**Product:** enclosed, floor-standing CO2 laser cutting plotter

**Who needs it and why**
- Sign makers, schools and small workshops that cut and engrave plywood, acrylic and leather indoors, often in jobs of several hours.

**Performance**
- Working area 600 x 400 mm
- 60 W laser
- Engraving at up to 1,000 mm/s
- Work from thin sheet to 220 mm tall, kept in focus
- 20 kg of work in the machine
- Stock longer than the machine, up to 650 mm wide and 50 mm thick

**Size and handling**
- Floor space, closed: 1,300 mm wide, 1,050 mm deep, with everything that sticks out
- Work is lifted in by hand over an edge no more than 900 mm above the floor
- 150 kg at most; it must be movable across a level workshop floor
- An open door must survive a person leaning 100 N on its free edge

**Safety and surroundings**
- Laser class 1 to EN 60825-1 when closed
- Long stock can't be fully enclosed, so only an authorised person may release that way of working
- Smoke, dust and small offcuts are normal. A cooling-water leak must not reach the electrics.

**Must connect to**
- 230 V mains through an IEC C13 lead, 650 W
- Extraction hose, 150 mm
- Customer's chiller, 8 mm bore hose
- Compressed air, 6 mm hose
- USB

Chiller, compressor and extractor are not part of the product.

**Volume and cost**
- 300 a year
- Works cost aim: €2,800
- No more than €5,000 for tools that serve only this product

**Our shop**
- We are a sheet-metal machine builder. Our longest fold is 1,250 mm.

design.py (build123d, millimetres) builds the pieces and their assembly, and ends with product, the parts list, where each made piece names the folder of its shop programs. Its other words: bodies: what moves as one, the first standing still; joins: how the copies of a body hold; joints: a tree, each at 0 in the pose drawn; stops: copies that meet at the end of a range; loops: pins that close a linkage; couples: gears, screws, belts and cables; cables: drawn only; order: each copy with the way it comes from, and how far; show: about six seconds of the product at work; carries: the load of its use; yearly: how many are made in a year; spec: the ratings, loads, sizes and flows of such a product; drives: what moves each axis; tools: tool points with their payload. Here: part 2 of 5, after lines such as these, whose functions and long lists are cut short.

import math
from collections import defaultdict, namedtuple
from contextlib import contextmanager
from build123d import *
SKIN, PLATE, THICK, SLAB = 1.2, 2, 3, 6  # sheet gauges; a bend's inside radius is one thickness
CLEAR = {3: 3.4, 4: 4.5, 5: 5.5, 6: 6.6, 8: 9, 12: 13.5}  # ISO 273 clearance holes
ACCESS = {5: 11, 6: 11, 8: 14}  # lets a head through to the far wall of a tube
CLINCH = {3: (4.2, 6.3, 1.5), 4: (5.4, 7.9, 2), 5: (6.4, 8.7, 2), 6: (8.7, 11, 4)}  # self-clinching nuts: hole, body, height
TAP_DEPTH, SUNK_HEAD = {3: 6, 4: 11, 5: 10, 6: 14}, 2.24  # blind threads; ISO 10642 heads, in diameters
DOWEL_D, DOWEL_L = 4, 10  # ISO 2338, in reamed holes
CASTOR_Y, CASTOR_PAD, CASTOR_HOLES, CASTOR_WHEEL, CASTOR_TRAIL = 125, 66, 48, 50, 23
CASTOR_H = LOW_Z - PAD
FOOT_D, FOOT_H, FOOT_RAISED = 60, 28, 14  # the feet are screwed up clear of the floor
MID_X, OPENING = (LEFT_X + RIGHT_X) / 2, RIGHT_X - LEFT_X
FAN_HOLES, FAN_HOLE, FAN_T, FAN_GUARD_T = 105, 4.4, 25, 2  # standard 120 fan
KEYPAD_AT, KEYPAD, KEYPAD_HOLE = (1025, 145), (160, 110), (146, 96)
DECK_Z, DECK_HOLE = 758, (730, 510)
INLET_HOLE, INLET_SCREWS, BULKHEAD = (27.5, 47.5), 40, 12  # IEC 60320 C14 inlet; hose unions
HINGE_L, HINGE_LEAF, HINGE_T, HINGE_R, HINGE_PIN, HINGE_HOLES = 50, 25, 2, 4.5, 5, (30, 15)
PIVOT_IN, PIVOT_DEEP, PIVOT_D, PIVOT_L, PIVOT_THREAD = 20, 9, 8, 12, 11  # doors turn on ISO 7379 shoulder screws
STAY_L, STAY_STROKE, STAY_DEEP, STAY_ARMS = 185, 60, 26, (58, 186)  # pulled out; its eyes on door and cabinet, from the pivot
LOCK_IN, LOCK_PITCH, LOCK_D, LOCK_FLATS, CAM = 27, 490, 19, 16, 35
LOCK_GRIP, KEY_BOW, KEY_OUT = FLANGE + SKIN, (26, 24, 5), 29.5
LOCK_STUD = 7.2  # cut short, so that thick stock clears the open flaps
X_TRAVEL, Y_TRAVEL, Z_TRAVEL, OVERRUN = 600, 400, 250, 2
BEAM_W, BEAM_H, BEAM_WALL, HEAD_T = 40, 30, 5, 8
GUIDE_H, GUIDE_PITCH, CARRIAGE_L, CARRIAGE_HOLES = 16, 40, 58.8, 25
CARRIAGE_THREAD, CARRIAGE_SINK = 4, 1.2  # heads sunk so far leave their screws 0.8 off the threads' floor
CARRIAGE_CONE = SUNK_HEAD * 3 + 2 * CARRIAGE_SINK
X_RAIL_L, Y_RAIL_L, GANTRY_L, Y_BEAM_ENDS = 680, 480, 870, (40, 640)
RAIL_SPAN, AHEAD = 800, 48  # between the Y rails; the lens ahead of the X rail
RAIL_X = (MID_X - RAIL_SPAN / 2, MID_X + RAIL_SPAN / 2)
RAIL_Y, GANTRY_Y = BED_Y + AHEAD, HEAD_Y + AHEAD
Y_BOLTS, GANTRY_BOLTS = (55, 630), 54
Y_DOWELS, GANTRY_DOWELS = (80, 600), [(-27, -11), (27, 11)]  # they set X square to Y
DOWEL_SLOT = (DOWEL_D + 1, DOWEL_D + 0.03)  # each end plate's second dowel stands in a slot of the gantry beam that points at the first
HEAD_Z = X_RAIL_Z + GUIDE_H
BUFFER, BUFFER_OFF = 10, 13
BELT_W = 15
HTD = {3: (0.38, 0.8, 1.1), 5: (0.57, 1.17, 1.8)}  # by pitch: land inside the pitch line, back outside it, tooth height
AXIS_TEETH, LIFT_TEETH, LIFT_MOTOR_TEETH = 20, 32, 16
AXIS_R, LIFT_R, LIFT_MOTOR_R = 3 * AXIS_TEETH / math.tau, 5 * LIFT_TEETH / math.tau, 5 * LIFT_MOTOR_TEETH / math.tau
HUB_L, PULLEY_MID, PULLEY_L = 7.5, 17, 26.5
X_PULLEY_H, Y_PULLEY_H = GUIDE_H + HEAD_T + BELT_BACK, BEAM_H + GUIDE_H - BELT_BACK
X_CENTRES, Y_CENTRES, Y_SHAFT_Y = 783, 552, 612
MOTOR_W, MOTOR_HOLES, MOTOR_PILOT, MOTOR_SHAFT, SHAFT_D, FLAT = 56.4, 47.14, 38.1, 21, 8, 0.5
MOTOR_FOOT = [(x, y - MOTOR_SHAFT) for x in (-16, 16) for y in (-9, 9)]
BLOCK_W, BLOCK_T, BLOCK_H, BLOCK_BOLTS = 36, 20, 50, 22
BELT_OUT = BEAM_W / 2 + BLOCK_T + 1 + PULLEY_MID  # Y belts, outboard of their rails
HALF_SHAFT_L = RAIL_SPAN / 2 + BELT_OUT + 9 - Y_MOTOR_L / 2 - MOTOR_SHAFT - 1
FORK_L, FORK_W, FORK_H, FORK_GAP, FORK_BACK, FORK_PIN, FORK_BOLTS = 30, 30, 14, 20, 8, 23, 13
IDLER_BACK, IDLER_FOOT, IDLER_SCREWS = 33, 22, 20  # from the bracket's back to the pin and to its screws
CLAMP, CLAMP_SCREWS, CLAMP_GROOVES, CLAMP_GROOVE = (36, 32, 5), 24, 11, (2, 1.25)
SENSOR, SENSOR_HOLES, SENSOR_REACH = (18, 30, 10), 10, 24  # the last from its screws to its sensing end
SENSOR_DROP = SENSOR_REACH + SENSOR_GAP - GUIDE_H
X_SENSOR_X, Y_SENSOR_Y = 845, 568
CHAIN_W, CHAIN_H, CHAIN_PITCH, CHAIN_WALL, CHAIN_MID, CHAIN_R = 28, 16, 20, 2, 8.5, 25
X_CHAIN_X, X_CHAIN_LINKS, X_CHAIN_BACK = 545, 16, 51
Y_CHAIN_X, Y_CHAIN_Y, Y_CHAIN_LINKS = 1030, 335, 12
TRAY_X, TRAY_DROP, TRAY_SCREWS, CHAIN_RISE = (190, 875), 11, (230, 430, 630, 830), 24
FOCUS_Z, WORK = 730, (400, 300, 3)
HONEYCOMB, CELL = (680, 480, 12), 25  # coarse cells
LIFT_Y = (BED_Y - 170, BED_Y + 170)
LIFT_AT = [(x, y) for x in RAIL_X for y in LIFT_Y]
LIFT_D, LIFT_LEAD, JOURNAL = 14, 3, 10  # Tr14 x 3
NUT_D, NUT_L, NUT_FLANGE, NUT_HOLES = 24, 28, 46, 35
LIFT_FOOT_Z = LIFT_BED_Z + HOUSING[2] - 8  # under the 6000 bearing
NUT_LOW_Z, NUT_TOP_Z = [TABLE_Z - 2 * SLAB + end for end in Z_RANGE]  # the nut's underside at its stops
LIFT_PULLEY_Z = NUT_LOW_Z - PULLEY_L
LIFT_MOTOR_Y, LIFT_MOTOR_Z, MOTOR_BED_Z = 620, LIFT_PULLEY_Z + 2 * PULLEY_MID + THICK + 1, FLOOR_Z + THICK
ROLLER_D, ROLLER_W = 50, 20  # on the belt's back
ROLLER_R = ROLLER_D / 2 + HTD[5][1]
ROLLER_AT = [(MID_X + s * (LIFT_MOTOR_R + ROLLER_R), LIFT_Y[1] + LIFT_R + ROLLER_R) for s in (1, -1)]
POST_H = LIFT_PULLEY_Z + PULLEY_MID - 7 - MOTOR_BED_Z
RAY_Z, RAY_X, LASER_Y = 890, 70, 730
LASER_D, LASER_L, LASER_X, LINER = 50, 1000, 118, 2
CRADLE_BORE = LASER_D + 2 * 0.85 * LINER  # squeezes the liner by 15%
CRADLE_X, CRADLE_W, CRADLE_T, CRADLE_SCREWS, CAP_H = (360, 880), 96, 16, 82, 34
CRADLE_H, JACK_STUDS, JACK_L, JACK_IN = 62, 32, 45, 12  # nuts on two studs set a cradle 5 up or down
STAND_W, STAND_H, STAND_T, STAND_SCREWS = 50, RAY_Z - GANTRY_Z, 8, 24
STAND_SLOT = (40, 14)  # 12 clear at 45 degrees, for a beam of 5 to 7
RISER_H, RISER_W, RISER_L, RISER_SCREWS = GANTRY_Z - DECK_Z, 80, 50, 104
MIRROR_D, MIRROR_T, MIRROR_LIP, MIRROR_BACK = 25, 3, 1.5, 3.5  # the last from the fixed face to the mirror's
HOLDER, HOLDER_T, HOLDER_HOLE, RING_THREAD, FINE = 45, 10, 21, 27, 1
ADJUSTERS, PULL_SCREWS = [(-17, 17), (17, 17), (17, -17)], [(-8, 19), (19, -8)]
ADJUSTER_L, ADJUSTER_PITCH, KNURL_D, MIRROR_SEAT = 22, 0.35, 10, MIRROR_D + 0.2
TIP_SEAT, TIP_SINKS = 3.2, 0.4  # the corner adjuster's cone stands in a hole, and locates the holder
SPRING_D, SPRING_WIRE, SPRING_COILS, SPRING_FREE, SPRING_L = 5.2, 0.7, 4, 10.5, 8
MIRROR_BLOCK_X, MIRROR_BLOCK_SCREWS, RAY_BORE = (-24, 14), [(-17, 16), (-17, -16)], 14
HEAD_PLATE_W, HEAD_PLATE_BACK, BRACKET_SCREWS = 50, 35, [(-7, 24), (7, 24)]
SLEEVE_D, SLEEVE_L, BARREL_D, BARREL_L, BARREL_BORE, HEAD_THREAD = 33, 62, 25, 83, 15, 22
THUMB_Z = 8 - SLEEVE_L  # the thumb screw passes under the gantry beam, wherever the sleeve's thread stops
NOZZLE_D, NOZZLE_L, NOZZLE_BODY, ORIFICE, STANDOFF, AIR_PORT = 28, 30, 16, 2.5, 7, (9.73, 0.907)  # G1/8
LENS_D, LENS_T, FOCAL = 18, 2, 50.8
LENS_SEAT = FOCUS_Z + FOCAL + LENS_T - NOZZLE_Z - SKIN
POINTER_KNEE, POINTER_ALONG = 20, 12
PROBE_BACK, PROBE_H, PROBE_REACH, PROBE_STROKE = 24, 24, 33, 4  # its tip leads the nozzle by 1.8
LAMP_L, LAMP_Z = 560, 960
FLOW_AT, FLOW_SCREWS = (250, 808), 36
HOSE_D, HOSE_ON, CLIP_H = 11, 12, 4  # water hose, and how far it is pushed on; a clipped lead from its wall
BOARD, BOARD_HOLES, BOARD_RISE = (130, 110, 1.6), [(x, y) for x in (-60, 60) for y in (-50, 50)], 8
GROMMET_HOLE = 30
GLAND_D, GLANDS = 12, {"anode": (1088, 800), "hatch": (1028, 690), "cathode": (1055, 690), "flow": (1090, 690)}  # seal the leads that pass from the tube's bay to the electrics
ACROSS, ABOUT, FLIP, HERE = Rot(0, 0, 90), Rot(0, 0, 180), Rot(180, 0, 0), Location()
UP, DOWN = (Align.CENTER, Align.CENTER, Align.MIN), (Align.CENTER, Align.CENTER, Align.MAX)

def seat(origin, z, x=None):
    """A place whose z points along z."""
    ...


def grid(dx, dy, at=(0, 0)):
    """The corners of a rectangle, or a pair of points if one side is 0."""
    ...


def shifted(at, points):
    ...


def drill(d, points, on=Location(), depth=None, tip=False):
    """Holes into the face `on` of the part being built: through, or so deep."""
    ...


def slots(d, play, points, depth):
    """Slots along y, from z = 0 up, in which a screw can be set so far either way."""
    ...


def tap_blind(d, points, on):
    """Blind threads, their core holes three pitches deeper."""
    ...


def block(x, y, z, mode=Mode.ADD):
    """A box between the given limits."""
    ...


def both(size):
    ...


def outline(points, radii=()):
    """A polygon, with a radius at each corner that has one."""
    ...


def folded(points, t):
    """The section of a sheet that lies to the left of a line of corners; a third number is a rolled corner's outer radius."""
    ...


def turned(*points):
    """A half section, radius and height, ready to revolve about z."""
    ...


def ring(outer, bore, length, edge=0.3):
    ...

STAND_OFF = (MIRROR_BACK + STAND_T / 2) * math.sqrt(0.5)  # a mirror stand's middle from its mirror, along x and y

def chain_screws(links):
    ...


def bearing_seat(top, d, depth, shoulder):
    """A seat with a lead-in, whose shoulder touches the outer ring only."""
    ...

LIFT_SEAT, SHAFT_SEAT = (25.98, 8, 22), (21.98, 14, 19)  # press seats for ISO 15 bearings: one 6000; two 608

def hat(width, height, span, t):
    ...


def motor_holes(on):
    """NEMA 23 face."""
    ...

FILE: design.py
ROLLER_POST = [(9, 0), (9, POST_H - 5), (6, POST_H - 2), (6, POST_H), (SHAFT_D / 2, POST_H), (SHAFT_D / 2, POST_H + 13.4), (SHAFT_D / 2 - 0.4, POST_H + 13.8)]
POST_BORE = 5.2


def make_roller_post():
    with BuildPart() as post:
        revolve(turned((POST_BORE / 2, 0), *ROLLER_POST, (POST_BORE / 2, ROLLER_POST[-1][1])), Axis.Z)
    return post.part


ROLLER_SEAT = (21.99, (ROLLER_W + SHAFT_SEAT[1]) / 2, SHAFT_SEAT[2])  # a light press for two 608 bearings


def make_belt_roller():
    with BuildPart() as roller:
        Cylinder(ROLLER_D / 2, ROLLER_W, align=UP)
        chamfer(roller.edges().filter_by(GeomType.CIRCLE), 0.5)
        bearing_seat(ROLLER_W, *ROLLER_SEAT)
    return roller.part


# ---------------------------------------------------------------- X and Y axes

def rail_holes(length):
    count = length // GUIDE_PITCH
    return [((k - (count - 1) / 2) * GUIDE_PITCH, 0) for k in range(count)]


def buffer_holes(travel):
    return grid(travel + 2 * OVERRUN + CARRIAGE_L + BUFFER, 0, (0, BUFFER_OFF))


def guide_holes(rail, travel):
    return [(3, rail_holes(rail), BEAM_TOP, BEAM_WALL), (4, buffer_holes(travel), BEAM_TOP, BEAM_WALL)]


def foot_holes(d, points):
    return [(CLEAR[d], points, FLIP, BEAM_WALL), (ACCESS[d], points, BEAM_TOP, BEAM_WALL)]


GANTRY_SCREWS = [p for x in RAIL_X for p in grid(GANTRY_BOLTS, 0, (x - MID_X, 0))]
BEAM_TOP, BEAM_FRONT, BEAM_BACK = Pos(0, 0, BEAM_H), seat((0, -BEAM_W / 2, 0), (0, -1, 0)), seat((0, BEAM_W / 2, BEAM_H), (0, 1, 0))
BLOCK_BOLT_Y = -23  # under the shaft
BUSH_D, BUSH_HOLES = 12, [(y - RAIL_Y, 0) for y in LIFT_Y]
Y_BEAM_PINS = [(y - RAIL_Y, 0) for y in Y_DOWELS]
GANTRY_PINS, GANTRY_SLOTS = [grid(RAIL_SPAN, 0, at) for at in GANTRY_DOWELS]
GANTRY_SLOT_ANGLE = (Vector(GANTRY_DOWELS[1]) - Vector(GANTRY_DOWELS[0])).get_angle(Vector(1, 0))
Y_BEAM_HOLES = [  # diameter, places, face and depth
    *guide_holes(Y_RAIL_L, Y_TRAVEL),
    *foot_holes(6, [(y - RAIL_Y, 0) for y in Y_BOLTS]),
    (4, grid(BLOCK_BOLTS, 0, (Y_SHAFT_Y - RAIL_Y, Y_PULLEY_H + BLOCK_BOLT_Y)), BEAM_FRONT, BEAM_WALL),
    (4, grid(BLOCK_BOLTS, 0, (Y_SHAFT_Y - RAIL_Y, BEAM_H - Y_PULLEY_H - BLOCK_BOLT_Y)), BEAM_BACK, BEAM_WALL),
    (3, grid(SENSOR_HOLES, 0, (Y_SENSOR_Y - RAIL_Y, SENSOR_DROP)), BEAM_BACK, BEAM_WALL),
]
GANTRY_HOLES = [
    *guide_holes(X_RAIL_L, X_TRAVEL),
    *foot_holes(5, GANTRY_SCREWS),
    (4, shifted((RAIL_SPAN / 2, MOTOR_SHAFT), MOTOR_FOOT), BEAM_TOP, BEAM_WALL),
    (4, grid(0, IDLER_SCREWS, (RAIL_SPAN / 2 - X_CENTRES - IDLER_BACK + IDLER_FOOT, 0)), BEAM_TOP, BEAM_WALL),
    (3, grid(SENSOR_HOLES, 0, (X_SENSOR_X - MID_X, BEAM_H - SENSOR_DROP)), BEAM_FRONT, BEAM_WALL),
    (4, [(x - MID_X, 2 * TRAY_DROP) for x in TRAY_SCREWS], BEAM_BACK, BEAM_WALL),
]


def rail_beam(ends, holes):
    """A box section along x."""
    with BuildPart() as beam:
        block(ends, both(BEAM_W), (0, BEAM_H))
        block(ends, both(BEAM_W - 2 * BEAM_WALL), (BEAM_WALL, BEAM_H - BEAM_WALL), Mode.SUBTRACT)
        for row in holes:
            drill(*row)
    return beam.part


def make_y_beam():
    with BuildPart() as beam:
        add(rail_beam([y - RAIL_Y for y in Y_BEAM_ENDS], Y_BEAM_HOLES))
        drill(BUSH_D, BUSH_HOLES, FLIP, BEAM_WALL)
        drill(DOWEL_D, Y_BEAM_PINS, Pos(0, 0, BEAM_WALL), BEAM_WALL)
    return beam.part


def make_gantry_beam():
    with BuildPart() as beam:
        add(rail_beam(both(GANTRY_L), GANTRY_HOLES))
        drill(DOWEL_D, GANTRY_PINS, Pos(0, 0, BEAM_WALL), BEAM_WALL)
        with BuildSketch():
            with Locations(*GANTRY_SLOTS):
                SlotOverall(*DOWEL_SLOT, rotation=GANTRY_SLOT_ANGLE)
        extrude(amount=BEAM_WALL, mode=Mode.SUBTRACT)
    return beam.part


def countersink(d, cone, points, on):
    """For ISO 10642 heads."""
    with Locations(*[on * Pos(*p) for p in points]):
        CounterSinkHole(CLEAR[d] / 2, cone / 2, counter_sink_angle=90)


def end_plate(points, belt_x):
    with BuildPart() as plate:
        extrude(outline(points, [4] * len(points)), amount=SLAB)
        countersink(3, CARRIAGE_CONE, grid(CARRIAGE_HOLES, CARRIAGE_HOLES), Pos(0, 0, SLAB))
        drill(5, grid(GANTRY_BOLTS, 0))
        drill(DOWEL_D, GANTRY_DOWELS)
        slots(4, 1.5, grid(CLAMP_SCREWS, 0, (belt_x, 0)), SLAB)  # half a tooth either way, so that the belts don't rack the gantry
    return plate.part


SECOND_STAND = Pos(RAY_X + STAND_OFF - RAIL_X[0], STAND_OFF - AHEAD) * Rot(0, 0, -45) * FLIP


def make_left_end_plate():
    out = -BELT_OUT - 20
    with BuildPart() as plate:
        add(end_plate([(37, -24), (37, 24), (out, 24), (out, -AHEAD - 18), (-26, -AHEAD - 18), (-26, -24)], -BELT_OUT))
        countersink(4, SUNK_HEAD * 4, grid(STAND_SCREWS, 0), SECOND_STAND)
    return plate.part


def make_right_end_plate():
    chain = Y_CHAIN_X - RAIL_X[1]
    with BuildPart() as plate:
        add(end_plate([(-37, -24), (chain + 17, -24), (chain + 17, 24), (-37, 24)], BELT_OUT))
        drill(3, grid(0, CHAIN_PITCH / 2, (chain, 0)))
    return plate.part


def make_bearing_block():
    with BuildPart() as part:
        block(both(BLOCK_W), (15 - BLOCK_H, 15), (0, BLOCK_T))
        fillet(part.edges().filter_by(Axis.Z).group_by(Axis.Y)[-1], 10)
        bearing_seat(BLOCK_T, *SHAFT_SEAT)
        drill(CLEAR[4], grid(BLOCK_BOLTS, 0, (0, BLOCK_BOLT_Y)))
    return part.part


SHAFT_FLATS = [(0, 13), (HALF_SHAFT_L - 26, HALF_SHAFT_L)]
SHAFT_JOURNAL = (SHAFT_D - 0.04, HALF_SHAFT_L - 43)  # ground from here on, and set in its bearings with retaining compound


def make_half_shaft():
    with BuildPart() as shaft:
        Cylinder(SHAFT_JOURNAL[0] / 2, HALF_SHAFT_L, align=UP)
        Cylinder(SHAFT_D / 2, SHAFT_JOURNAL[1], align=UP)
        for ends in SHAFT_FLATS:
            block((SHAFT_D / 2 - FLAT, SHAFT_D), both(SHAFT_D), ends, Mode.SUBTRACT)
    return shaft.part


def motor_bracket(height):
    with BuildPart() as bracket:
        extrude(Plane.YZ * folded([(-MOTOR_SHAFT - 19, 0), (0, 0), (0, height + 30)], THICK), amount=35, both=True)
        fillet(bracket.edges().filter_by(Axis.Y).group_by(Axis.Z)[-1], 4)
        motor_holes(seat((0, 0, height), (0, 1, 0)))
        drill(CLEAR[4], MOTOR_FOOT)
    return bracket.part


def make_x_motor_bracket():
    return motor_bracket(X_PULLEY_H)


def make_y_motor_bracket():
    return motor_bracket(Y_PULLEY_H)


def make_idler_bracket():
    with BuildPart() as bracket:
        extrude(Plane.XZ * folded([(0, Y_PULLEY_H + 7), (0, 0), (IDLER_FOOT + 8, 0)], THICK), amount=18, both=True)
        drill(CLEAR[4], grid(0, IDLER_SCREWS, (IDLER_FOOT, 0)))
        with BuildSketch(Plane.YZ):
            with Locations(*grid(FORK_BOLTS, 0, (0, (X_PULLEY_H + Y_PULLEY_H) / 2))):
                SlotCenterToCenter(Y_PULLEY_H - X_PULLEY_H, CLEAR[4], rotation=90)
        extrude(amount=THICK, mode=Mode.SUBTRACT)
    return bracket.part


def make_idler_fork():
    out, gap = FORK_W / 2, FORK_GAP / 2
    plan = outline([(0, -out), (FORK_L, -out), (FORK_L, -gap), (FORK_BACK, -gap), (FORK_BACK, gap), (FORK_L, gap), (FORK_L, out), (0, out)], [1, 1, 1, 3.5, 3.5, 1, 1, 1])
    with BuildPart() as fork:
        extrude(plan, amount=FORK_H / 2, both=True)
        drill(4, grid(FORK_BOLTS, 0), Plane.YZ.location)
        drill(5, [(FORK_PIN, 0)], Plane.XZ.location)
        drill(5.2, [(FORK_PIN, 0)], Plane.XZ.offset(out).location, out)
    return fork.part


def belt_clamp(hole):
    """Grips five teeth of each end of an HTD 3M belt."""
    width, depth = CLAMP_GROOVE
    with BuildPart() as clamp:
        with BuildSketch():
            RectangleRounded(*CLAMP[:2], 1.5)
        extrude(amount=-CLAMP[2])
        with BuildSketch(Plane.XZ):
            with GridLocations(3, 0, CLAMP_GROOVES, 1):
                SlotOverall(2 * depth, width, rotation=90)
        extrude(amount=CLAMP[1], both=True, mode=Mode.SUBTRACT)
        drill(hole, grid(0, CLAMP_SCREWS))
    return clamp.part


def make_x_belt_clamp():
    return belt_clamp(CLEAR[3])


def make_y_belt_clamp():
    """Hangs under an end plate, and is drawn up from above."""
    return belt_clamp(3)


TRAY_NUTS, BRACKET_NUTS = shifted((X_CHAIN_X, X_CHAIN_BACK), chain_screws(X_CHAIN_LINKS)), grid(CHAIN_PITCH / 2, 0, (0, X_CHAIN_BACK))


def make_chain_tray():
    out = X_CHAIN_BACK + CHAIN_W / 2 + 3
    with BuildPart() as tray:
        section = folded([(out, 0), (out, -TRAY_DROP), (BEAM_W / 2, -TRAY_DROP), (BEAM_W / 2, 1 - BEAM_H)], PLATE)
        extrude(Plane.YZ.offset(TRAY_X[0]) * section, amount=TRAY_X[1] - TRAY_X[0])
        drill(CLEAR[4], [(x, -2 * TRAY_DROP) for x in TRAY_SCREWS], Plane.XZ.location)
        drill(CLINCH[3][0], TRAY_NUTS)
    return tray.part


def make_chain_bracket():
    top = CHAIN_RISE - PLATE
    with BuildPart() as bracket:
        extrude(Plane.YZ * folded([(18, 0), (HEAD_PLATE_BACK, 0), (HEAD_PLATE_BACK, top), (X_CHAIN_BACK + CHAIN_W / 2, top)], PLATE), amount=14, both=True)
        drill(CLEAR[3], BRACKET_SCREWS)
        drill(CLINCH[3][0], BRACKET_NUTS)
    return bracket.part


# ---------------------------------------------------------------- Head, mirror mounts and tube mounts

HEAD_TAPPED = grid(0, CLAMP_SCREWS) + BRACKET_SCREWS


def make_head_plate():
    with BuildPart() as plate:
        block(both(HEAD_PLATE_W), (-AHEAD - 24, HEAD_PLATE_BACK), (0, HEAD_T))
        fillet(plate.edges().filter_by(Axis.Z), 3)
        countersink(3, CARRIAGE_CONE, grid(CARRIAGE_HOLES, CARRIAGE_HOLES), Pos(0, 0, HEAD_T))
        drill(3, HEAD_TAPPED)
        drill(HEAD_THREAD, [(0, -AHEAD)])
        drill(CLEAR[4], shifted((0, -AHEAD), MIRROR_BLOCK_SCREWS))
    return plate.part


THIRD_MIRROR = seat((0, 0, RAY_Z - HEAD_Z - HEAD_T), (1, 0, 1), (0, 1, 0))


def make_mirror_block():
    (left, right), height = MIRROR_BLOCK_X, THIRD_MIRROR.position.Z
    slant = height - MIRROR_BACK * math.sqrt(2)
    with BuildPart() as part:
        extrude(Plane.XZ * outline([(left, 0), (right, 0), (right, slant - right), (left + 4, slant - left - 4), (left, slant - left - 4)]), amount=HOLDER / 2, both=True)
        drill(RAY_BORE, [(0, 0)])
        drill(RAY_BORE, [(0, height)], Plane.YZ.location)
        tap_blind(4, MIRROR_BLOCK_SCREWS, FLIP)
        tap_blind(3, PULL_SCREWS, THIRD_MIRROR * Pos(0, 0, -MIRROR_BACK))
        drill(TIP_SEAT, ADJUSTERS[1:2], THIRD_MIRROR * Pos(0, 0, -MIRROR_BACK), TIP_SEAT, tip=True)
    return part.part


def make_mirror_stand():
    with BuildPart() as stand:
        block(both(STAND_W), (-STAND_H, HOLDER / 2), (-STAND_T, 0))
        fillet(stand.edges().filter_by(Axis.Z).group_by(Axis.Y)[-1], 3)
        with BuildSketch():
            SlotOverall(*STAND_SLOT)
        extrude(amount=-STAND_T, mode=Mode.SUBTRACT)
        drill(3, PULL_SCREWS)
        drill(TIP_SEAT, ADJUSTERS[1:2])
        tap_blind(4, grid(STAND_SCREWS, 0), seat((0, -STAND_H, -STAND_T / 2), (0, -1, 0)))
    return stand.part


RING_FLOOR, RING_THREAD_L = MIRROR_LIP + MIRROR_T - 1, 4.5


def make_mirror_holder():
    top = Pos(0, 0, HOLDER_T)
    with BuildPart() as holder:
        with BuildSketch():
            RectangleRounded(HOLDER, HOLDER, 3)
        extrude(amount=HOLDER_T)
        drill(HOLDER_HOLE, [(0, 0)])
        drill(MIRROR_SEAT, [(0, 0)], top, HOLDER_T - MIRROR_LIP)
        drill(RING_THREAD - FINE, [(0, 0)], top, HOLDER_T - RING_FLOOR)
        drill(RING_THREAD, [(0, 0)], top, RING_THREAD_L)
        drill(4, ADJUSTERS)
        drill(CLEAR[3], PULL_SCREWS)
    return holder.part


def ring_profile(thread, nose, nose_l, length):
    return [(nose / 2, 0), (nose / 2, nose_l), (thread / 2 - 0.6, nose_l), (thread / 2, nose_l + 0.6), (thread / 2, length - 0.3), (thread / 2 - 0.3, length)]


MIRROR_RING, MIRROR_RING_BORE = ring_profile(RING_THREAD, MIRROR_D - 0.4, 2, 7), 14
LENS_RING, KEY_HOLE = ring_profile(HEAD_THREAD, LENS_D - 0.4, 3, 7), (1.5, 2.5)


def key_holes(profile, bore):
    """For a pin spanner."""
    return grid(profile[3][0] - 0.6 + bore / 2, 0)


def retainer(profile, bore):
    length = profile[-1][1]
    with BuildPart() as part:
        revolve(turned((bore / 2, 0), *profile, (bore / 2, length)), Axis.Z)
        drill(KEY_HOLE[0], key_holes(profile, bore), Pos(0, 0, length), KEY_HOLE[1], tip=True)
    return part.part


def make_mirror_ring():
    return retainer(MIRROR_RING, MIRROR_RING_BORE)


def make_lens_ring():
    return retainer(LENS_RING, BARREL_BORE)


ADJUSTER = [(1.2, 0), (2, 0.8), (2, ADJUSTER_L), (KNURL_D / 2 - 0.3, ADJUSTER_L), (KNURL_D / 2, ADJUSTER_L + 0.3), (KNURL_D / 2, ADJUSTER_L + 5.7), (KNURL_D / 2 - 0.3, ADJUSTER_L + 6)]
LOCK_RING = (KNURL_D, 4, 3)


def make_adjuster():
    with BuildPart() as screw:
        revolve(turned((0, 0), *ADJUSTER, (0, ADJUSTER[-1][1])), Axis.Z)
    return screw.part


def make_lock_ring():
    return ring(*LOCK_RING)


def make_mirror_spring():
    return ring(SPRING_D, SPRING_D - 2 * SPRING_WIRE, SPRING_L, 0)


NECK = (HEAD_THREAD - 1.6, 2)  # thread relief


def spigot(length):
    """M22 x 1 from z = 0, with its relief."""
    return [(NECK[0] / 2, 0), (NECK[0] / 2, NECK[1]), (HEAD_THREAD / 2, NECK[1]), (HEAD_THREAD / 2, length - 0.6), (HEAD_THREAD / 2 - 0.6, length)]


SLEEVE = [(SLEEVE_D / 2 - 0.5, -SLEEVE_L), (SLEEVE_D / 2, 0.5 - SLEEVE_L), (SLEEVE_D / 2, 0), *spigot(HEAD_T - 0.2)]
SLEEVE_BORE = [(BARREL_D / 2 + 0.5, -SLEEVE_L), (BARREL_D / 2, 0.5 - SLEEVE_L), (BARREL_D / 2, -3), (BARREL_BORE / 2, -3)]


def make_barrel_sleeve():
    with BuildPart() as sleeve:
        revolve(turned(*SLEEVE, (BARREL_BORE / 2, SLEEVE[-1][1]), *SLEEVE_BORE[::-1]), Axis.Z)
        drill(4, [(0, 0)], seat((-SLEEVE_D / 2, 0, THUMB_Z), (-1, 0, 0)), SLEEVE_D / 2)
    return sleeve.part


BARREL_R, BARREL_THREAD_L = BARREL_D / 2 - 0.03, LENS_SEAT - 5.2
BARREL = [(BARREL_R, 0), (BARREL_R, BARREL_L - 0.5), (BARREL_R - 0.5, BARREL_L)]
LENS_BORE = [((HEAD_THREAD - FINE) / 2, 0), ((HEAD_THREAD - FINE) / 2, LENS_SEAT - 3.5), (LENS_D / 2 + 0.1, LENS_SEAT - 3.5), (LENS_D / 2 + 0.1, LENS_SEAT), (BARREL_BORE / 2, LENS_SEAT)]


def make_lens_barrel():
    with BuildPart() as barrel:
        revolve(turned(*BARREL, (BARREL_BORE / 2, BARREL_L), *LENS_BORE[::-1]), Axis.Z)
        drill(HEAD_THREAD, [(0, 0)], FLIP, BARREL_THREAD_L)
    return barrel.part


def make_lens_washer():
    return ring(LENS_D - 0.2, BARREL_BORE, 1, 0)


NOZZLE = [(2.5, -NOZZLE_L), (NOZZLE_D / 2 - 2, -NOZZLE_BODY), (NOZZLE_D / 2, -NOZZLE_BODY), (NOZZLE_D / 2, 0), *spigot(5.5)]
NOZZLE_DRILLS = [(14, 14), (6, 26.5)]  # diameter, depth under the shoulder; the beam enters the orifice 1.8 wide
NOZZLE_PORT = seat((0, -NOZZLE_D / 2, -NOZZLE_BODY / 2), (0, -1, 0))


def make_nozzle():
    top = NOZZLE[-1][1]
    with BuildPart() as nozzle:
        revolve(turned((ORIFICE / 2, -NOZZLE_L), *NOZZLE, (ORIFICE / 2, top)), Axis.Z)
        for d, depth in NOZZLE_DRILLS:
            drill(d, [(0, 0)], Pos(0, 0, top), depth + top, tip=True)
        drill(AIR_PORT[0], [(0, 0)], NOZZLE_PORT, NOZZLE_D / 2)
    return nozzle.part


POINTER_SEAT = Pos(POINTER_KNEE, 0, 0) * Rot(0, 45, 0) * Pos(POINTER_ALONG, 0, SKIN)  # it aims at the focus


def make_pointer_bracket():
    """Carries the pointer and the touch probe, and is clamped by the nozzle."""
    tab = (POINTER_ALONG + 10) * math.sqrt(0.5)
    with BuildPart() as bracket:
        extrude(Plane.XZ * folded([(0, 0), (POINTER_KNEE, 0), (POINTER_KNEE + tab, -tab)], SKIN), amount=9, both=True)
        Cylinder(NOZZLE_D / 2 + 1, SKIN, align=UP)
        with BuildSketch():
            with Locations((0, PROBE_BACK / 2)):
                SlotCenterToCenter(PROBE_BACK, 16, rotation=90)
        extrude(amount=SKIN)
        drill(HEAD_THREAD + 0.3, [(0, 0)])
        drill(8.3, [(0, PROBE_BACK)])
        drill(10.3, [(0, 0)], POINTER_SEAT, SKIN)
    return bracket.part


def make_riser():
    with BuildPart() as riser:
        extrude(hat(RISER_W, RISER_H, RISER_SCREWS + 16, PLATE), amount=RISER_L / 2, both=True)
        drill(CLEAR[4], grid(STAND_SCREWS, 0))
        drill(CLEAR[6], grid(0, JACK_STUDS))
        slots(4, 4, grid(RISER_SCREWS, 0), PLATE)  # across the tube, and square to the first mirror
    return riser.part


CAP_EAR = 11
CRADLE_TAPPED = [(4, grid(CRADLE_SCREWS, 0), seat((0, -1, 0), (0, 1, 0))), (6, grid(JACK_STUDS, 0), seat((0, -CRADLE_H, 0), (0, -1, 0)))]


def make_tube_cradle():
    half = CRADLE_W / 2
    with BuildPart() as cradle:
        extrude(outline([(-30, -CRADLE_H), (30, -CRADLE_H), (half, -24), (half, -1), (-half, -1), (-half, -24)]), amount=CRADLE_T / 2, both=True)
        drill(CRADLE_BORE, [(0, 0)])
        for row in CRADLE_TAPPED:
            tap_blind(*row)
    return cradle.part


def make_tube_cap():
    half, radii = [(CRADLE_W / 2, 1), (CRADLE_W / 2, CAP_EAR), (CAP_H - 1, CAP_EAR), (CAP_H - 1, 18), (17, CAP_H)], [0, 1, 4, 4, 4]
    with BuildPart() as cap:
        extrude(outline(half + [(-x, y) for x, y in half[::-1]], radii + radii[::-1]), amount=CRADLE_T / 2, both=True)
        drill(CRADLE_BORE, [(0, 0)])
        drill(CLEAR[4], grid(CRADLE_SCREWS, 0), Plane.XZ.location)
    return cap.part


def make_interlock_board():
    with BuildPart() as board:
        Box(*BOARD, align=UP)
        drill(3.2, BOARD_HOLES)
    return board.part


# ---------------------------------------------------------------- Standard parts

CAP_HEAD, BUTTON_HEAD = {3: (5.5, 2.5), 4: (7, 3), 5: (8.5, 4), 6: (10, 5), 8: (13, 6)}, {3: (5.7, 2), 4: (7.6, 2.5), 6: (10.5, 4)}  # head, key
HEXAGON = {3: (5.5, 2.4), 4: (7, 3.2), 5: (8, 4.7), 6: (10, 5.2), 8: (13, 6.8), 12: (18, 6)}  # flats, nut height


def hexagon(flats, z0, z1, mode=Mode.ADD):
    with BuildSketch(Plane.XY.offset(z0)) as shape:
        RegularPolygon(flats / 2, 6, major_radius=False)
    extrude(shape.sketch, amount=z1 - z0, mode=mode)


def rod(d, z0, z1, mode=Mode.ADD):
    with Locations((0, 0, min(z0, z1))):
        Cylinder(d / 2, abs(z1 - z0), align=UP, mode=mode)


def cap_screw(d, length):
    with BuildPart() as screw:
        rod(d, -length, 0)
        rod(CAP_HEAD[d][0], 0, d)
        hexagon(CAP_HEAD[d][1], 0.45 * d, d, Mode.SUBTRACT)
    return screw.part


def button_screw(d, length):
    head, key = BUTTON_HEAD[d]
    with BuildPart() as screw:
        revolve(turned((0, -length), (d / 2, -length), (d / 2, 0), (head / 2, 0), (0.46 * head, 0.22 * d), (0.22 * head, 0.55 * d), (0, 0.55 * d)), Axis.Z)
        hexagon(key, 0.2 * d, d, Mode.SUBTRACT)
    return screw.part


def sunk_screw(d, length):
    with BuildPart() as screw:
        revolve(turned((0, -length), (d / 2, -length), (d / 2, -0.62 * d), (SUNK_HEAD * d / 2, 0), (0, 0)), Axis.Z)
        hexagon(BUTTON_HEAD[d][1], -0.44 * d, 0, Mode.SUBTRACT)
    return screw.part


def nut(d, flats=None, height=None):
    with BuildPart() as part:
        hexagon(flats or HEXAGON[d][0], 0, height or HEXAGON[d][1])
        Hole(d / 2)
    return part.part


def nylon_nut(d):
    with BuildPart() as part:
        add(nut(d))
        add(ring(0.9 * HEXAGON[d][0], d, {4: 5, 5: 6.2, 6: 7, 8: 9.2}[d]))
    return part.part


def clinch_nut(d):
    with BuildPart() as part:
        rod(CLINCH[d][0], -0.9, 0)
        rod(CLINCH[d][1], 0, CLINCH[d][2])
        Hole(d / 2)
    return part.part


def make_tension_bolt():
    with BuildPart() as bolt:
        rod(4, -16, 0)
        hexagon(7, 0, 2.8)
    return bolt.part


def make_sheet_screw():
    with BuildPart() as screw:
        revolve(turned((0, -9.5), (2.1, -9.5), (2.1, 0), (4, 0), (4, 1.4), (2.5, 3.1), (0, 3.1)), Axis.Z)
        block(both(4), both(0.9), (1.2, 4), Mode.SUBTRACT)
        block(both(0.9), both(4), (1.2, 4), Mode.SUBTRACT)
    return screw.part


def make_set_screw():
    with BuildPart() as screw:
        rod(4, -5, 0)
        hexagon(2, -2, 0, Mode.SUBTRACT)
    return screw.part


def make_pivot_screw():
    with BuildPart() as screw:
        rod(6, -PIVOT_THREAD, 0)
        rod(PIVOT_D, 0, PIVOT_L)
        rod(13, PIVOT_L, PIVOT_L + 5.5)
        hexagon(4, PIVOT_L + 2.2, PIVOT_L + 5.5, Mode.SUBTRACT)
    return screw.part


def make_jack_stud():
    with BuildPart() as stud:
        rod(6, -JACK_L, 0)
    return stud.part


def make_dowel():
    with BuildPart() as pin:
        rod(DOWEL_D, 0, DOWEL_L)
        chamfer(pin.edges().filter_by(GeomType.CIRCLE), 0.4)
    return pin.part


def gland(cable):
    """Its seal is drawn tight on the cable."""
    with BuildPart() as part:
        revolve(turned((0, -8), (GLAND_D / 2, -8), (GLAND_D / 2, 5.5), (8.4, 5.5), (8.4, 16), (GLAND_D / 2, 22), (0, 22)), Axis.Z)
        hexagon(15, 0, 3.5)
        Hole(cable / 2 + 0.05)
    return part.part


def make_toothed_washer():
    with BuildPart() as washer:
        add(ring(8, 4.3, 0.5, 0))
        with PolarLocations(4, 8):
            Box(1.6, 1, 2, mode=Mode.SUBTRACT)
    return washer.part


def standoff(length):
    with BuildPart() as post:
        hexagon(5.5, 0, length)
        rod(3, -6, 0)
        rod(3, length - 6, length, Mode.SUBTRACT)
    return post.part


def make_cable_clip():
    """The lead runs along x."""
    with BuildPart() as clip:
        block(both(16), (-3, 13), (0, 1))
        with Locations(seat((0, 0, CLIP_H), (1, 0, 0))):
            rod(7.2, *both(8))
            rod(5.4, *both(8), Mode.SUBTRACT)
        block(both(8), both(2), (CLIP_H, 2 * CLIP_H), Mode.SUBTRACT)
    return clip.part


def make_hose_clip():
    with BuildPart() as clip:
        rod(HOSE_D + 1.4, *both(6))
        block((0, HOSE_D / 2 + 3), both(5), both(6))
        Hole(HOSE_D / 2)
    return clip.part


def make_grommet():
    r = GROMMET_HOLE / 2
    with BuildPart() as grommet:
        revolve(turned((r - 3, 2), (r + 2, 2), (r + 3, 0), (r, 0), (r, -PLATE), (r + 1.2, -PLATE), (r - 0.5, -PLATE - 2), (r - 3, -PLATE - 2)), Axis.Z)
    return grommet.part


def make_buffer():
    with BuildPart() as buffer:
        rod(BUFFER, 0, BUFFER)
        rod(4, -8, 0)
    return buffer.part


def make_lift_bush():
    with BuildPart() as bush:
        rod(16, -2, 0)
        rod(BUSH_D + 0.04, 0, 6)  # s7, for a reamed H7 hole
        Hole(SHAFT_D / 2 + 0.04)
    return bush.part


# ---------------------------------------------------------------- Bought fittings

def make_foot_stud():
    with BuildPart() as stud:
        rod(12, FOOT_H - 12, FOOT_H + 80)
        hexagon(17, FOOT_H - 7, FOOT_H)
    return stud.part


def make_foot_base():
    with BuildPart() as base:
        revolve(Plane.XZ * outline([(0, 0), (FOOT_D / 2, 0), (FOOT_D / 2, 8), (13, FOOT_H - 12), (0, FOOT_H - 12)], [0, 1, 3, 3]), Axis.Z)
    return base.part


CASTOR_AXLE = (-CASTOR_TRAIL, 0, CASTOR_WHEEL / 2 - CASTOR_H)


def make_castor_plate():
    with BuildPart() as plate:
        with BuildSketch():
            RectangleRounded(60, 60, 5)
        extrude(amount=-2)
        drill(6.4, grid(CASTOR_HOLES, CASTOR_HOLES))
        revolve(turned((0, -2), (15, -2), (18, -5.5), (4, -5.5), (4, -12.1), (6, -12.1), (4, -14), (0, -14)), Axis.Z)  # upper race and king pin
    return plate.part


def make_castor_fork():
    with BuildPart() as fork:
        extrude(Plane.YZ * folded([(14.5, -CASTOR_H), (14.5, -10), (-14.5, -10), (-14.5, -CASTOR_H)], 2), amount=40, both=True)
        x, _, z = CASTOR_AXLE
        extrude(Plane.XZ * outline([(20, -10), (20, -19), (x - 13, z - 14), (-20, -10)], [0, 4, 7]), amount=20, both=True, mode=Mode.INTERSECT)
        revolve(turned((0, -5.6), (18, -5.6), (20, -10), (0, -10)), Axis.Z)
        rod(8.2, -14, 0, Mode.SUBTRACT)
        with Locations(seat(CASTOR_AXLE, (0, 1, 0))):
            rod(6, -15, 15)
            rod(10, 14.5, 17)
            rod(10, -17, -14.5)
    return fork.part


def make_castor_wheel():
    half = [(3.1, 12.3), (7, 12.3), (7, 4), (17, 4), (18, 10), (CASTOR_WHEEL / 2, 10)]
    with BuildPart() as wheel:
        revolve(outline(half + [(r, -y) for r, y in half[::-1]], [0] * 5 + [3, 3]), Axis.Y)
    return wheel.part

def hinge_leaf(side, knuckles):
    with BuildPart() as leaf:
        block(both(HINGE_L), (side * (HINGE_R + 0.3), side * HINGE_LEAF), (0, HINGE_T))
        for ends in knuckles:
            block(ends, (0, side * HINGE_LEAF), (0, HINGE_T))
            with Locations(seat((0, 0, HINGE_R), (1, 0, 0))):
                rod(2 * HINGE_R, *ends)
        drill(CLEAR[4], grid(HINGE_HOLES[0], 0, (0, side * HINGE_HOLES[1])))
    return leaf.part


def make_hinge_fixed_leaf():
    with BuildPart() as leaf:
        add(hinge_leaf(1, [(-HINGE_L / 2, -9), (9, HINGE_L / 2)]))
        with Locations(seat((0, 0, HINGE_R), (1, 0, 0))):
            rod(HINGE_PIN - 0.1, *both(HINGE_L))
    return leaf.part


def make_hinge_moving_leaf():
    with BuildPart() as leaf:
        add(hinge_leaf(-1, [(-8.9, 8.9)]))
        drill(HINGE_PIN, [(0, HINGE_R)], Plane.YZ.location)
    return leaf.part


def make_lock_barrel():
    with BuildPart() as barrel:
        rod(LOCK_D, 0.2 - LOCK_GRIP, 0)
        block(both(LOCK_FLATS), both(LOCK_D + 1), (-LOCK_GRIP, 0), Mode.INTERSECT)
        revolve(turned((0, 0), (11.5, 0), (11.5, 1.5), (10.5, 2.5), (0, 2.5)), Axis.Z)
        Hole(6.55)
    return barrel.part


def make_lock_plug():
    with BuildPart() as plug:
        rod(13, -LOCK_GRIP, 2.5)
        block(both(2), both(7.5), (-12, 3), Mode.SUBTRACT)
        block(both(8), both(8), (0.2 - LOCK_GRIP - THICK, -LOCK_GRIP))
        rod(6, -LOCK_GRIP - LOCK_STUD, -LOCK_GRIP)
    return plug.part


def make_key():
    with BuildPart() as key:
        block(both(2), both(7.5), (-12, 6.5))
        with BuildSketch(Plane.YZ):
            with Locations((0, KEY_OUT - KEY_BOW[1] / 2)):
                RectangleRounded(*KEY_BOW[:2], 8)
            with Locations((0, KEY_OUT - 6)):
                Circle(2.5, mode=Mode.SUBTRACT)
        extrude(amount=KEY_BOW[2] / 2, both=True)
    return key.part


STRUT_BALL, STRUT_BODY, STAY_BODY = 9, 146, STAY_STROKE + 40  # ball above its seat; ball to the tube's mouth


def strut_socket(way):
    with BuildPart() as socket:
        rod(13, -2.4, 5.6)
        with Locations(seat((0, 0, 0), (way, 0, 0))):
            rod(8, 5, 16)
        Sphere(4.1, mode=Mode.SUBTRACT)
    return socket.part


def stay_eye(way):
    with BuildPart() as eye:
        rod(15, *both(10))
        with Locations(seat((0, 0, 0), (way, 0, 0))):
            rod(8, 5, 16)
        Hole(PIVOT_D / 2 + 0.05)
    return eye.part


def make_strut_stud():
    with BuildPart() as stud:
        rod(6, -10, 0)
        rod(11, 0, 1)
        hexagon(8, 0, 3.5)
        rod(4.3, 0, STRUT_BALL)
        with Locations((0, 0, STRUT_BALL)):
            Sphere(4)
    return stud.part


def strut_tube(body, end):
    with BuildPart() as tube:
        revolve(outline([(16, 0), (16, 7.5), (body, 7.5), (body, 3.05), (body - 12, 3.05), (body - 12, 6.3), (20, 6.3), (20, 0)], [0, 3, 1.5]), Axis.X)
        add(end(1))
    return tube.part


def strut_rod(body, length, end):
    piston = body - 12 - length  # it meets the tube's guide at full length
    with BuildPart() as part:
        with Locations(seat((0, 0, 0), (1, 0, 0))):
            rod(6, piston, -16)
            rod(12.5, piston - 8, piston)
        add(end(-1))
    return part.part


# ---------------------------------------------------------------- Bought drive parts

def rail_section(play):
    half = [(7.5 + play, -play), (7.5 + play, 4.5), (6.3 + play, 5.8), (6.3 + play, 6.8), (7.5 + play, 8), (7.5 + play, 10 + play)]
    return Plane.YZ * outline(half + [(-y, z) for y, z in half[::-1]])


def guide_rail(length):
    with BuildPart() as rail:
        extrude(rail_section(0), amount=length / 2, both=True)
        with Locations(*[(x, y, 10) for x, y in rail_holes(length)]):
            CounterBoreHole(1.75, 3, 4.5)
    return rail.part


def make_carriage():
    with BuildPart() as carriage:
        block(both(43.4), both(32), (4, GUIDE_H))
        block(both(CARRIAGE_L), both(31), (4, GUIDE_H - 0.6))
        extrude(rail_section(0.05), amount=CARRIAGE_L, both=True, mode=Mode.SUBTRACT)
        drill(3, grid(CARRIAGE_HOLES, CARRIAGE_HOLES), Pos(0, 0, GUIDE_H), CARRIAGE_THREAD)
    return carriage.part


def stepper(length):
    with BuildPart() as motor:
        block(both(MOTOR_W), both(MOTOR_W), (-length, 0))
        chamfer(motor.edges().filter_by(Axis.Z), 3)
        with PolarLocations(0, 4):
            block((MOTOR_HOLES / 2 - 5, MOTOR_W), (MOTOR_HOLES / 2 - 5, MOTOR_W), (-length, -5), Mode.SUBTRACT)
            block((MOTOR_W / 2 - 0.6, MOTOR_W), both(MOTOR_W), (14 - length, -10), Mode.SUBTRACT)  # laminations between the end caps
        rod(MOTOR_PILOT, 0, 1.6)
        block(both(16), (MOTOR_W / 2, MOTOR_W / 2 + 6), (2 - length, 12 - length))  # keyed socket
        drill(5.2, grid(MOTOR_HOLES, MOTOR_HOLES))
        Hole(SHAFT_D / 2 + 0.05)
    return motor.part


def stepper_shaft(behind):
    with BuildPart() as shaft:
        rod(SHAFT_D, -behind, MOTOR_SHAFT)
        for start in (4, -behind):
            block((SHAFT_D / 2 - FLAT, SHAFT_D), both(SHAFT_D), (start, start + MOTOR_SHAFT - 4), Mode.SUBTRACT)
    return shaft.part


def toothed_wheel(pitch, teeth):
    """An HTD wheel between flanges, its middle at PULLEY_MID."""
    radius = pitch * teeth / math.tau - HTD[pitch][0]
    with BuildPart() as wheel:
        with BuildSketch(Plane.XY.offset(HUB_L)):
            Circle(radius)
            with PolarLocations(radius - pitch / 12, teeth):
                Circle(pitch * 0.35, mode=Mode.SUBTRACT)
        extrude(amount=PULLEY_L - HUB_L)
        rod(round(2 * radius + 5.5), HUB_L, HUB_L + 1.2)
        rod(round(2 * radius + 5.5), PULLEY_L - 1.2, PULLEY_L)
    return wheel.part


def pulley(pitch, teeth, bore):
    with BuildPart() as part:
        add(toothed_wheel(pitch, teeth))
        rod(bore + 10, 0, HUB_L)
        Hole(bore / 2)
        drill(4, [(0, HUB_L / 2)], Plane.YZ.offset(bore + 5).location, bore + 5)
    return part.part


def make_idler_wheel():
    with BuildPart() as wheel:
        add(toothed_wheel(3, AXIS_TEETH))
        Hole(4.05)
    return wheel.part


def make_idler_sleeve():
    return ring(8, 5.05, FORK_GAP, 0)


COUPLING_SCREWS = both(18)


def make_coupling():
    """A beam coupling with a set screw at each end."""
    with BuildPart() as coupling:
        rod(20, -13, 13)
        Hole(SHAFT_D / 2)
        for k in range(4):
            with Locations(Pos(0, 0, 2.4 * (k - 1.5)) * Rot(0, 0, 90 * k)):
                block(both(20), (-5, 10), both(0.6), Mode.SUBTRACT)
        drill(4, [(0, z) for z in COUPLING_SCREWS], Plane.YZ.offset(10).location, 10)
    return coupling.part


def belt_legs(wheels):
    """For each wheel (x, y, pitch radius; negative on the belt's back): heading in, length wrapped, and the straight run after it."""
    runs = []
    for (x0, y0, r0), (x1, y1, r1) in zip(wheels, wheels[1:] + wheels[:1]):
        apart = math.hypot(x1 - x0, y1 - y0)
        runs.append((math.atan2(y1 - y0, x1 - x0) - math.asin((r1 - r0) / apart), math.sqrt(apart**2 - (r1 - r0) ** 2)))
    return [(runs[k - 1][0], abs(r) * ((runs[k][0] - runs[k - 1][0]) * math.copysign(1, r) % math.tau), runs[k][1]) for k, (_, _, r) in enumerate(wheels)]


def belt_length(wheels):
    return sum(arc + run for _, arc, run in belt_legs(wheels))


def belt_point(wheels, s, out):
    """The point s along the pitch line, and so far outside it."""
    s %= belt_length(wheels)
    for (x, y, r), (heading, arc, run) in zip(wheels, belt_legs(wheels)):
        if s <= arc + run + 1e-9:
            heading, on = heading + min(s, arc) / r, max(s - arc, 0)
            return x + (r + out) * math.sin(heading) + on * math.cos(heading), y - (r + out) * math.cos(heading) + on * math.sin(heading)
        s -= arc + run


def belt_teeth(wheels, pitch):
    count = round(belt_length(wheels) / pitch)
    return count, belt_length(wheels) / count


def mesh_angle(wheels, pitch, k):
    """How wheel k is turned to have a groove under a tooth."""
    legs = belt_legs(wheels)
    ahead = -sum(arc + run for _, arc, run in legs[:k]) % belt_teeth(wheels, pitch)[1]
    return math.degrees(legs[k][0] + ahead / wheels[k][2]) - 90


def belt(wheels, pitch):
    land, back, tooth = HTD[pitch]
    count, step = belt_teeth(wheels, pitch)
    flank = [(-0.31 * pitch, -land), (-0.14 * pitch, -land - tooth), (0.14 * pitch, -land - tooth), (0.31 * pitch, -land)]
    teeth = Wire.make_polygon([belt_point(wheels, k * step + s, out) for k in range(count) for s, out in flank])
    with BuildLine() as smooth:
        s = 0
        for _, arc, run in belt_legs(wheels):
            ThreePointArc(*[belt_point(wheels, s + arc * part, back) for part in (0, 0.5, 1)])
            Line(belt_point(wheels, s + arc, back), belt_point(wheels, s + arc + run, back))
            s += arc + run
    with BuildPart() as part:
        extrude(Pos(0, 0, -BELT_W / 2) * Face(smooth.wire(), [teeth]), amount=BELT_W, dir=(0, 0, 1), clean=False)
    return part.part


LIFT_WHEELS = [*[(*LIFT_AT[k], LIFT_R) for k in (1, 0, 2, 3)], (*ROLLER_AT[0], -ROLLER_R), (MID_X, LIFT_MOTOR_Y, LIFT_MOTOR_R), (*ROLLER_AT[1], -ROLLER_R)]
LIFT_THREAD = (NUT_LOW_Z - LIFT_FOOT_Z, NUT_TOP_Z + NUT_L - LIFT_FOOT_Z)


def axis_wheels(centres):
    return [(0, 0, AXIS_R), (centres, 0, AXIS_R)]


def axis_belt(centres):
    return belt(axis_wheels(centres), 3)


def make_lift_screw():
    with BuildPart() as screw:
        rod(JOURNAL - 0.04, 0, LIFT_THREAD[0])  # set in its bearing with retaining compound
        rod(LIFT_D, *LIFT_THREAD)
        rod(SHAFT_D, LIFT_THREAD[1], DECK_Z + 8 - LIFT_FOOT_Z)
        ends = screw.edges().filter_by(GeomType.CIRCLE).sort_by(Axis.Z)
        chamfer([ends[0], ends[-1]], 0.5)
        block((JOURNAL / 2 - FLAT, JOURNAL), both(JOURNAL), (LIFT_PULLEY_Z - LIFT_FOOT_Z, LIFT_PULLEY_Z + HUB_L - LIFT_FOOT_Z), Mode.SUBTRACT)
    return screw.part


def make_lift_nut():
    with BuildPart() as part:
        rod(NUT_FLANGE, 0, SLAB)
        rod(NUT_D, 0, NUT_L)
        Hole(LIFT_D / 2 + 0.05)
        drill(4, grid(0, NUT_HOLES))
    return part.part


def drag_chain(links):
    """The links that lie still; the loop that rolls is among the cables."""
    with BuildPart() as link:
        with BuildSketch(Plane.XZ):
            RectangleRounded(CHAIN_PITCH, CHAIN_H, 3, align=Align.MIN)
        extrude(amount=CHAIN_W / 2, both=True)
        block((0, CHAIN_PITCH), both(CHAIN_W - 2 * CHAIN_WALL), (CHAIN_WALL, CHAIN_H), Mode.SUBTRACT)
        drill(4, [(5, CHAIN_H / 2)], Plane.XZ.location)
    with BuildPart() as chain:
        with Locations(*[(k * CHAIN_PITCH, 0) for k in range(links)]):
            add(link.part)
        if links > 2:
            with Locations(*[(k * CHAIN_PITCH, 0) for k in range(1, links - 1)]):
                block((5, CHAIN_PITCH - 5), both(CHAIN_W), (CHAIN_H - CHAIN_WALL, CHAIN_H))
        drill(CLEAR[3], chain_screws(links))
    return chain.part


def make_honeycomb():
    rows, columns = int((HONEYCOMB[1] - 24) / (CELL * math.sqrt(0.75))), int((HONEYCOMB[0] - 24) / CELL)
    corner = (CELL - 0.4) / math.sqrt(3)
    centres = [((i - (columns - 1 - j % 2) / 2) * CELL, (j - (rows - 1) / 2) * CELL * math.sqrt(0.75)) for j in range(rows) for i in range(columns - j % 2)]
    cells = [Wire.make_polygon([(x + corner * math.sin(k * math.pi / 3), y + corner * math.cos(k * math.pi / 3)) for k in range(6)]) for x, y in centres]
    with BuildPart() as panel:
        extrude(Face(Wire.make_rect(*HONEYCOMB[:2]), cells), amount=HONEYCOMB[2], dir=(0, 0, 1), clean=False)
    return panel.part


def make_workpiece():
    with BuildPart() as sheet:
        Box(*WORK, align=UP)
    return sheet.part


# ---------------------------------------------------------------- Bought optics and services

END_CAP, NIPPLE, ELECTRODE = 14, (80, 46), (30, 24)  # from the tube's end, and out from its axis
NIPPLES = [seat((0, 0, NIPPLE[0]), (0, 1, 0)), seat((0, 0, LASER_L - NIPPLE[0]), (0, -1, 0))]
UNION_TAIL, FLOW_TAIL, FLOW_H = 22, 45, 30


def make_laser_tube():
    """Discharge bore, water jacket and gas reservoir, one inside the other; the output end is at z = 0, and y is up."""
    r = LASER_D / 2
    twice = lambda half: turned(*half, *[(x, LASER_L - z) for x, z in half[::-1]])
    with BuildPart() as tube:
        revolve(twice([(4, END_CAP), (11, END_CAP), (11, 42), (r - 4, 48), (r, 56)]), Axis.Z)
        revolve(twice([(12, 46), (r - 5, 50), (r - 2, 57)]), Axis.Z, mode=Mode.SUBTRACT)
        revolve(twice([(5.5, 60), (10.5, 60)]), Axis.Z, mode=Mode.SUBTRACT)
        with Locations(*[seat((0, 0, z), (1, 0, 0)) for z in (54, LASER_L - 54)]):  # gas ports
            rod(4, 0, 15, Mode.SUBTRACT)
        with BuildLine():  # gas return
            spiral = Helix(12, 66, 14, center=(0, 0, LASER_L - 170))
        with BuildSketch(Plane(spiral @ 0, z_dir=spiral % 0)):
            Circle(2.5)
        sweep(path=spiral, is_frenet=True)
        with Locations(*NIPPLES):
            rod(8, 10.8, NIPPLE[1])
            rod(5, 8, NIPPLE[1], Mode.SUBTRACT)
        with Locations(*[seat((0, 0, z), (1, 0, 0)) for z in (ELECTRODE[0], LASER_L - ELECTRODE[0])]):
            rod(5, 9, ELECTRODE[1])
    return tube.part


def make_tube_end():
    with BuildPart() as cap:
        add(ring(28, 12, END_CAP, 1))
        rod(12, 5, 8)
    return cap.part


def make_anode_boot():
    with BuildPart() as boot:
        revolve(turned((2.5, 11), (8, 11), (8, 32), (5, 42), (3, 42), (3, ELECTRODE[1]), (2.5, ELECTRODE[1])), Axis.Z)
    return boot.part


def make_anode_cap():
    """Covers the tube's metal end on the anode side."""
    with BuildPart() as cap:
        rod(34, -3, END_CAP + 6)
        rod(28, 0, END_CAP + 6, Mode.SUBTRACT)
    return cap.part


def disc(d, t):
    with BuildPart() as part:
        rod(d, 0, t)
    return part.part


def make_lens():
    with BuildPart() as lens:
        with BuildSketch(Plane.XZ):
            with BuildLine():
                rim = Polyline((0, LENS_T + 0.35), (0, 0), (LENS_D / 2, 0), (LENS_D / 2, LENS_T - 0.3), (LENS_D / 2 - 0.3, LENS_T), (7, LENS_T))
                TangentArc(rim @ 0, rim @ 1, tangent=(1, 0))
            make_face()
        revolve(axis=Axis.Z)
    return lens.part


ELBOW = (14, 20)  # out from the port, then up


def make_air_elbow():
    with BuildPart() as elbow:
        rod(AIR_PORT[0], -5.5, 0)
        hexagon(13, 0, 5)
        rod(10, 5, ELBOW[0])
        with Locations(seat((0, 0, ELBOW[0]), (0, 1, 0))):
            rod(12, -6, ELBOW[1])
            rod(6, -3, ELBOW[1], Mode.SUBTRACT)
        rod(4.5, -5.5, ELBOW[0], Mode.SUBTRACT)
    return elbow.part


def make_pointer():
    with BuildPart() as pointer:
        rod(13, 0, 22)
        rod(10, -7, 0)
        rod(4, -7, -5, Mode.SUBTRACT)
    return pointer.part


def make_probe_body():
    with BuildPart() as body:
        rod(12, 0, PROBE_H)
        rod(8, -16, 0)
        rod(4.1, -16, PROBE_STROKE, Mode.SUBTRACT)
    return body.part


def make_probe_plunger():
    with BuildPart() as plunger:
        rod(4, -PROBE_REACH, 0)
        fillet(plunger.edges().sort_by(Axis.Z)[0], 1.5)
    return plunger.part


def union(tail):
    """A bulkhead union with a hose tail at each end."""
    with BuildPart() as part:
        rod(tail, -UNION_TAIL, UNION_TAIL)
        rod(BULKHEAD, -9, 0)
        hexagon(17, 0, 5)
        Hole(tail / 2 - 1)
    return part.part


def make_flow_switch():
    with BuildPart() as switch:
        block(both(20), both(46), (0, 3))
        block(both(50), both(24), (0, 44))
        with Locations(seat((0, 0, FLOW_H), (1, 0, 0))):
            rod(8, -FLOW_TAIL, FLOW_TAIL)
            rod(6, -FLOW_TAIL, FLOW_TAIL, Mode.SUBTRACT)
        drill(CLEAR[4], grid(0, FLOW_SCREWS))
    return switch.part


def make_lamp():
    with BuildPart() as lamp:
        extrude(Plane.YZ * outline([(-11, 0), (11, 0), (11, 28), (-11, 28)], [0, 0, 10, 10]), amount=LAMP_L / 2, both=True)
        block(both(LAMP_L + 30), both(16), (0, 2))
        drill(CLEAR[4], grid(LAMP_L + 16, 0))
    return lamp.part


# ---------------------------------------------------------------- Bought electrics

def make_sensor():
    with BuildPart() as sensor:
        block(both(SENSOR[0]), (SENSOR_REACH - SENSOR[1], SENSOR_REACH), (0, SENSOR[2]))
        with Locations(*[(x, y, SENSOR[2]) for x, y in grid(SENSOR_HOLES, 0)]):
            CounterBoreHole(CLEAR[3] / 2, 3, 4)
    return sensor.part


def make_keypad():
    with BuildPart() as pad:
        with BuildSketch():
            RectangleRounded(*KEYPAD, 6)
        extrude(amount=4)
        block(both(KEYPAD_HOLE[0] - 0.6), both(KEYPAD_HOLE[1] - 0.6), (-24, 0))
        for side in (-1, 1):  # spring clips
            edge = side * KEYPAD_HOLE[0] / 2
            block((edge - side * 1.8, edge - side * 5), both(KEYPAD_HOLE[1]), (-20, 0), Mode.SUBTRACT)
            extrude(Plane.XZ * outline([(edge - side, -SKIN - 0.1), (edge + side * 0.6, -SKIN - 0.1), (edge - side, -8)]), amount=8, both=True)
        block((-68, 16), (-4, 44), (3, 4), Mode.SUBTRACT)  # display
        with BuildSketch(Plane.XY.offset(4)):
            keys = [(x, y) for x in (-59, -37, -15, 7) for y in (-20, -39)] + [(x, y) for x in (37, 61) for y in (18, 37)]
            with Locations(*keys):
                Rectangle(17, 13)
            with Locations((49, -22)):
                Circle(6)
                with PolarLocations(16, 4):
                    RegularPolygon(8, 3)
        extrude(amount=0.8)
    return pad.part


def panel_body(collar, high, deep):
    """A part for a 22 mm panel hole, to IEC 60947-5-1."""
    with BuildPart() as body:
        revolve(turned((0, -14), (11, -14), (11, 0), (collar / 2, 0), (collar / 2, high - 1), (collar / 2 - 1, high), (0, high)), Axis.Z)
        block(both(14), both(15), (-deep, -14))
    return body.part


def make_stop_body():
    with BuildPart() as body:
        add(panel_body(30, 11, 47))
        rod(16.1, -6, 11, Mode.SUBTRACT)
    return body.part


def make_stop_button():
    with BuildPart() as button:
        revolve(Plane.XZ * outline([(0, -1), (8, -1), (8, 16), (14, 16), (14, 24), (20, 25), (20, 35), (8, 39), (0, 39)], [0, 0, 0, 0, 0, 1, 4, 20]), Axis.Z)
    return button.part


def make_start_body():
    with BuildPart() as body:
        add(panel_body(30, 5, 45))
        rod(18.1, -4, 5, Mode.SUBTRACT)
    return body.part


def make_start_button():
    with BuildPart() as button:
        rod(18, -1, 4.5)
    return button.part


def make_key_switch():
    with BuildPart() as body:
        add(panel_body(30, 9, 45))
        rod(17.1, -10, 9, Mode.SUBTRACT)
    return body.part


def make_key_switch_plug():
    with BuildPart() as plug:
        rod(17, -9.9, 10)
        block(both(2), both(7.5), (-6, 10), Mode.SUBTRACT)
    return plug.part


def usb_socket(mouth):
    with BuildPart() as socket:
        add(panel_body(26, 2.5, 28))
        block(both(mouth[0]), both(mouth[1]), (-7, 3), Mode.SUBTRACT)
    return socket.part


def make_lamp_switch():
    with BuildPart() as switch:
        add(panel_body(26, 2.5, 28))
        rod(16, 2, 2.5, Mode.SUBTRACT)
    return switch.part


def make_mains_inlet():
    with BuildPart() as inlet:
        extrude(outline([(-15.5, -26), (15.5, -26), (26, 0), (15.5, 26), (-15.5, 26), (-26, 0)], [2, 2, 5, 2, 2, 5]), amount=3)
        block(both(INLET_HOLE[0] - 0.5), both(INLET_HOLE[1] - 0.5), (-24, 0))
        extrude(Pos(0, -13.5, 3) * outline([(-12, -8), (12, -8), (12, 3), (7, 8), (-7, 8), (-12, 3)]), amount=-17, mode=Mode.SUBTRACT)
        with Locations((-7, -15.5), (7, -15.5), (0, -11.5)):
            block(both(2), both(4), (-32, -1))
        block(both(22), (-3, 4), (3, 4))  # fuse drawer
        extrude(Plane.XZ.offset(-14) * outline([(-9, 3), (9, 3), (9, 7), (0, 4.5), (-9, 4.5)]), amount=6, both=True)
        drill(CLEAR[3], grid(INLET_SCREWS, 0))
    return inlet.part


def make_fan_frame():
    with BuildPart() as frame:
        with BuildSketch():
            RectangleRounded(120, 120, 6)
            Circle(57.8, mode=Mode.SUBTRACT)
        extrude(amount=FAN_T)
        with PolarLocations(0, 2, 45, 180):
            block(both(118), both(5), (0, 3))
        rod(42, 0, 3)
        rod(8, 3, 20)
        drill(FAN_HOLE, grid(FAN_HOLES, FAN_HOLES))
    return frame.part


def make_fan_rotor():
    with BuildPart() as rotor:
        rod(42, 3.2, 24)
        with PolarLocations(0, 7), Locations(Pos(0, 0, 14) * Rot(35, 0, 0)):
            block((16, 55), both(28), both(1.2))
        rod(8.1, 3, 20.1, Mode.SUBTRACT)
    return rotor.part
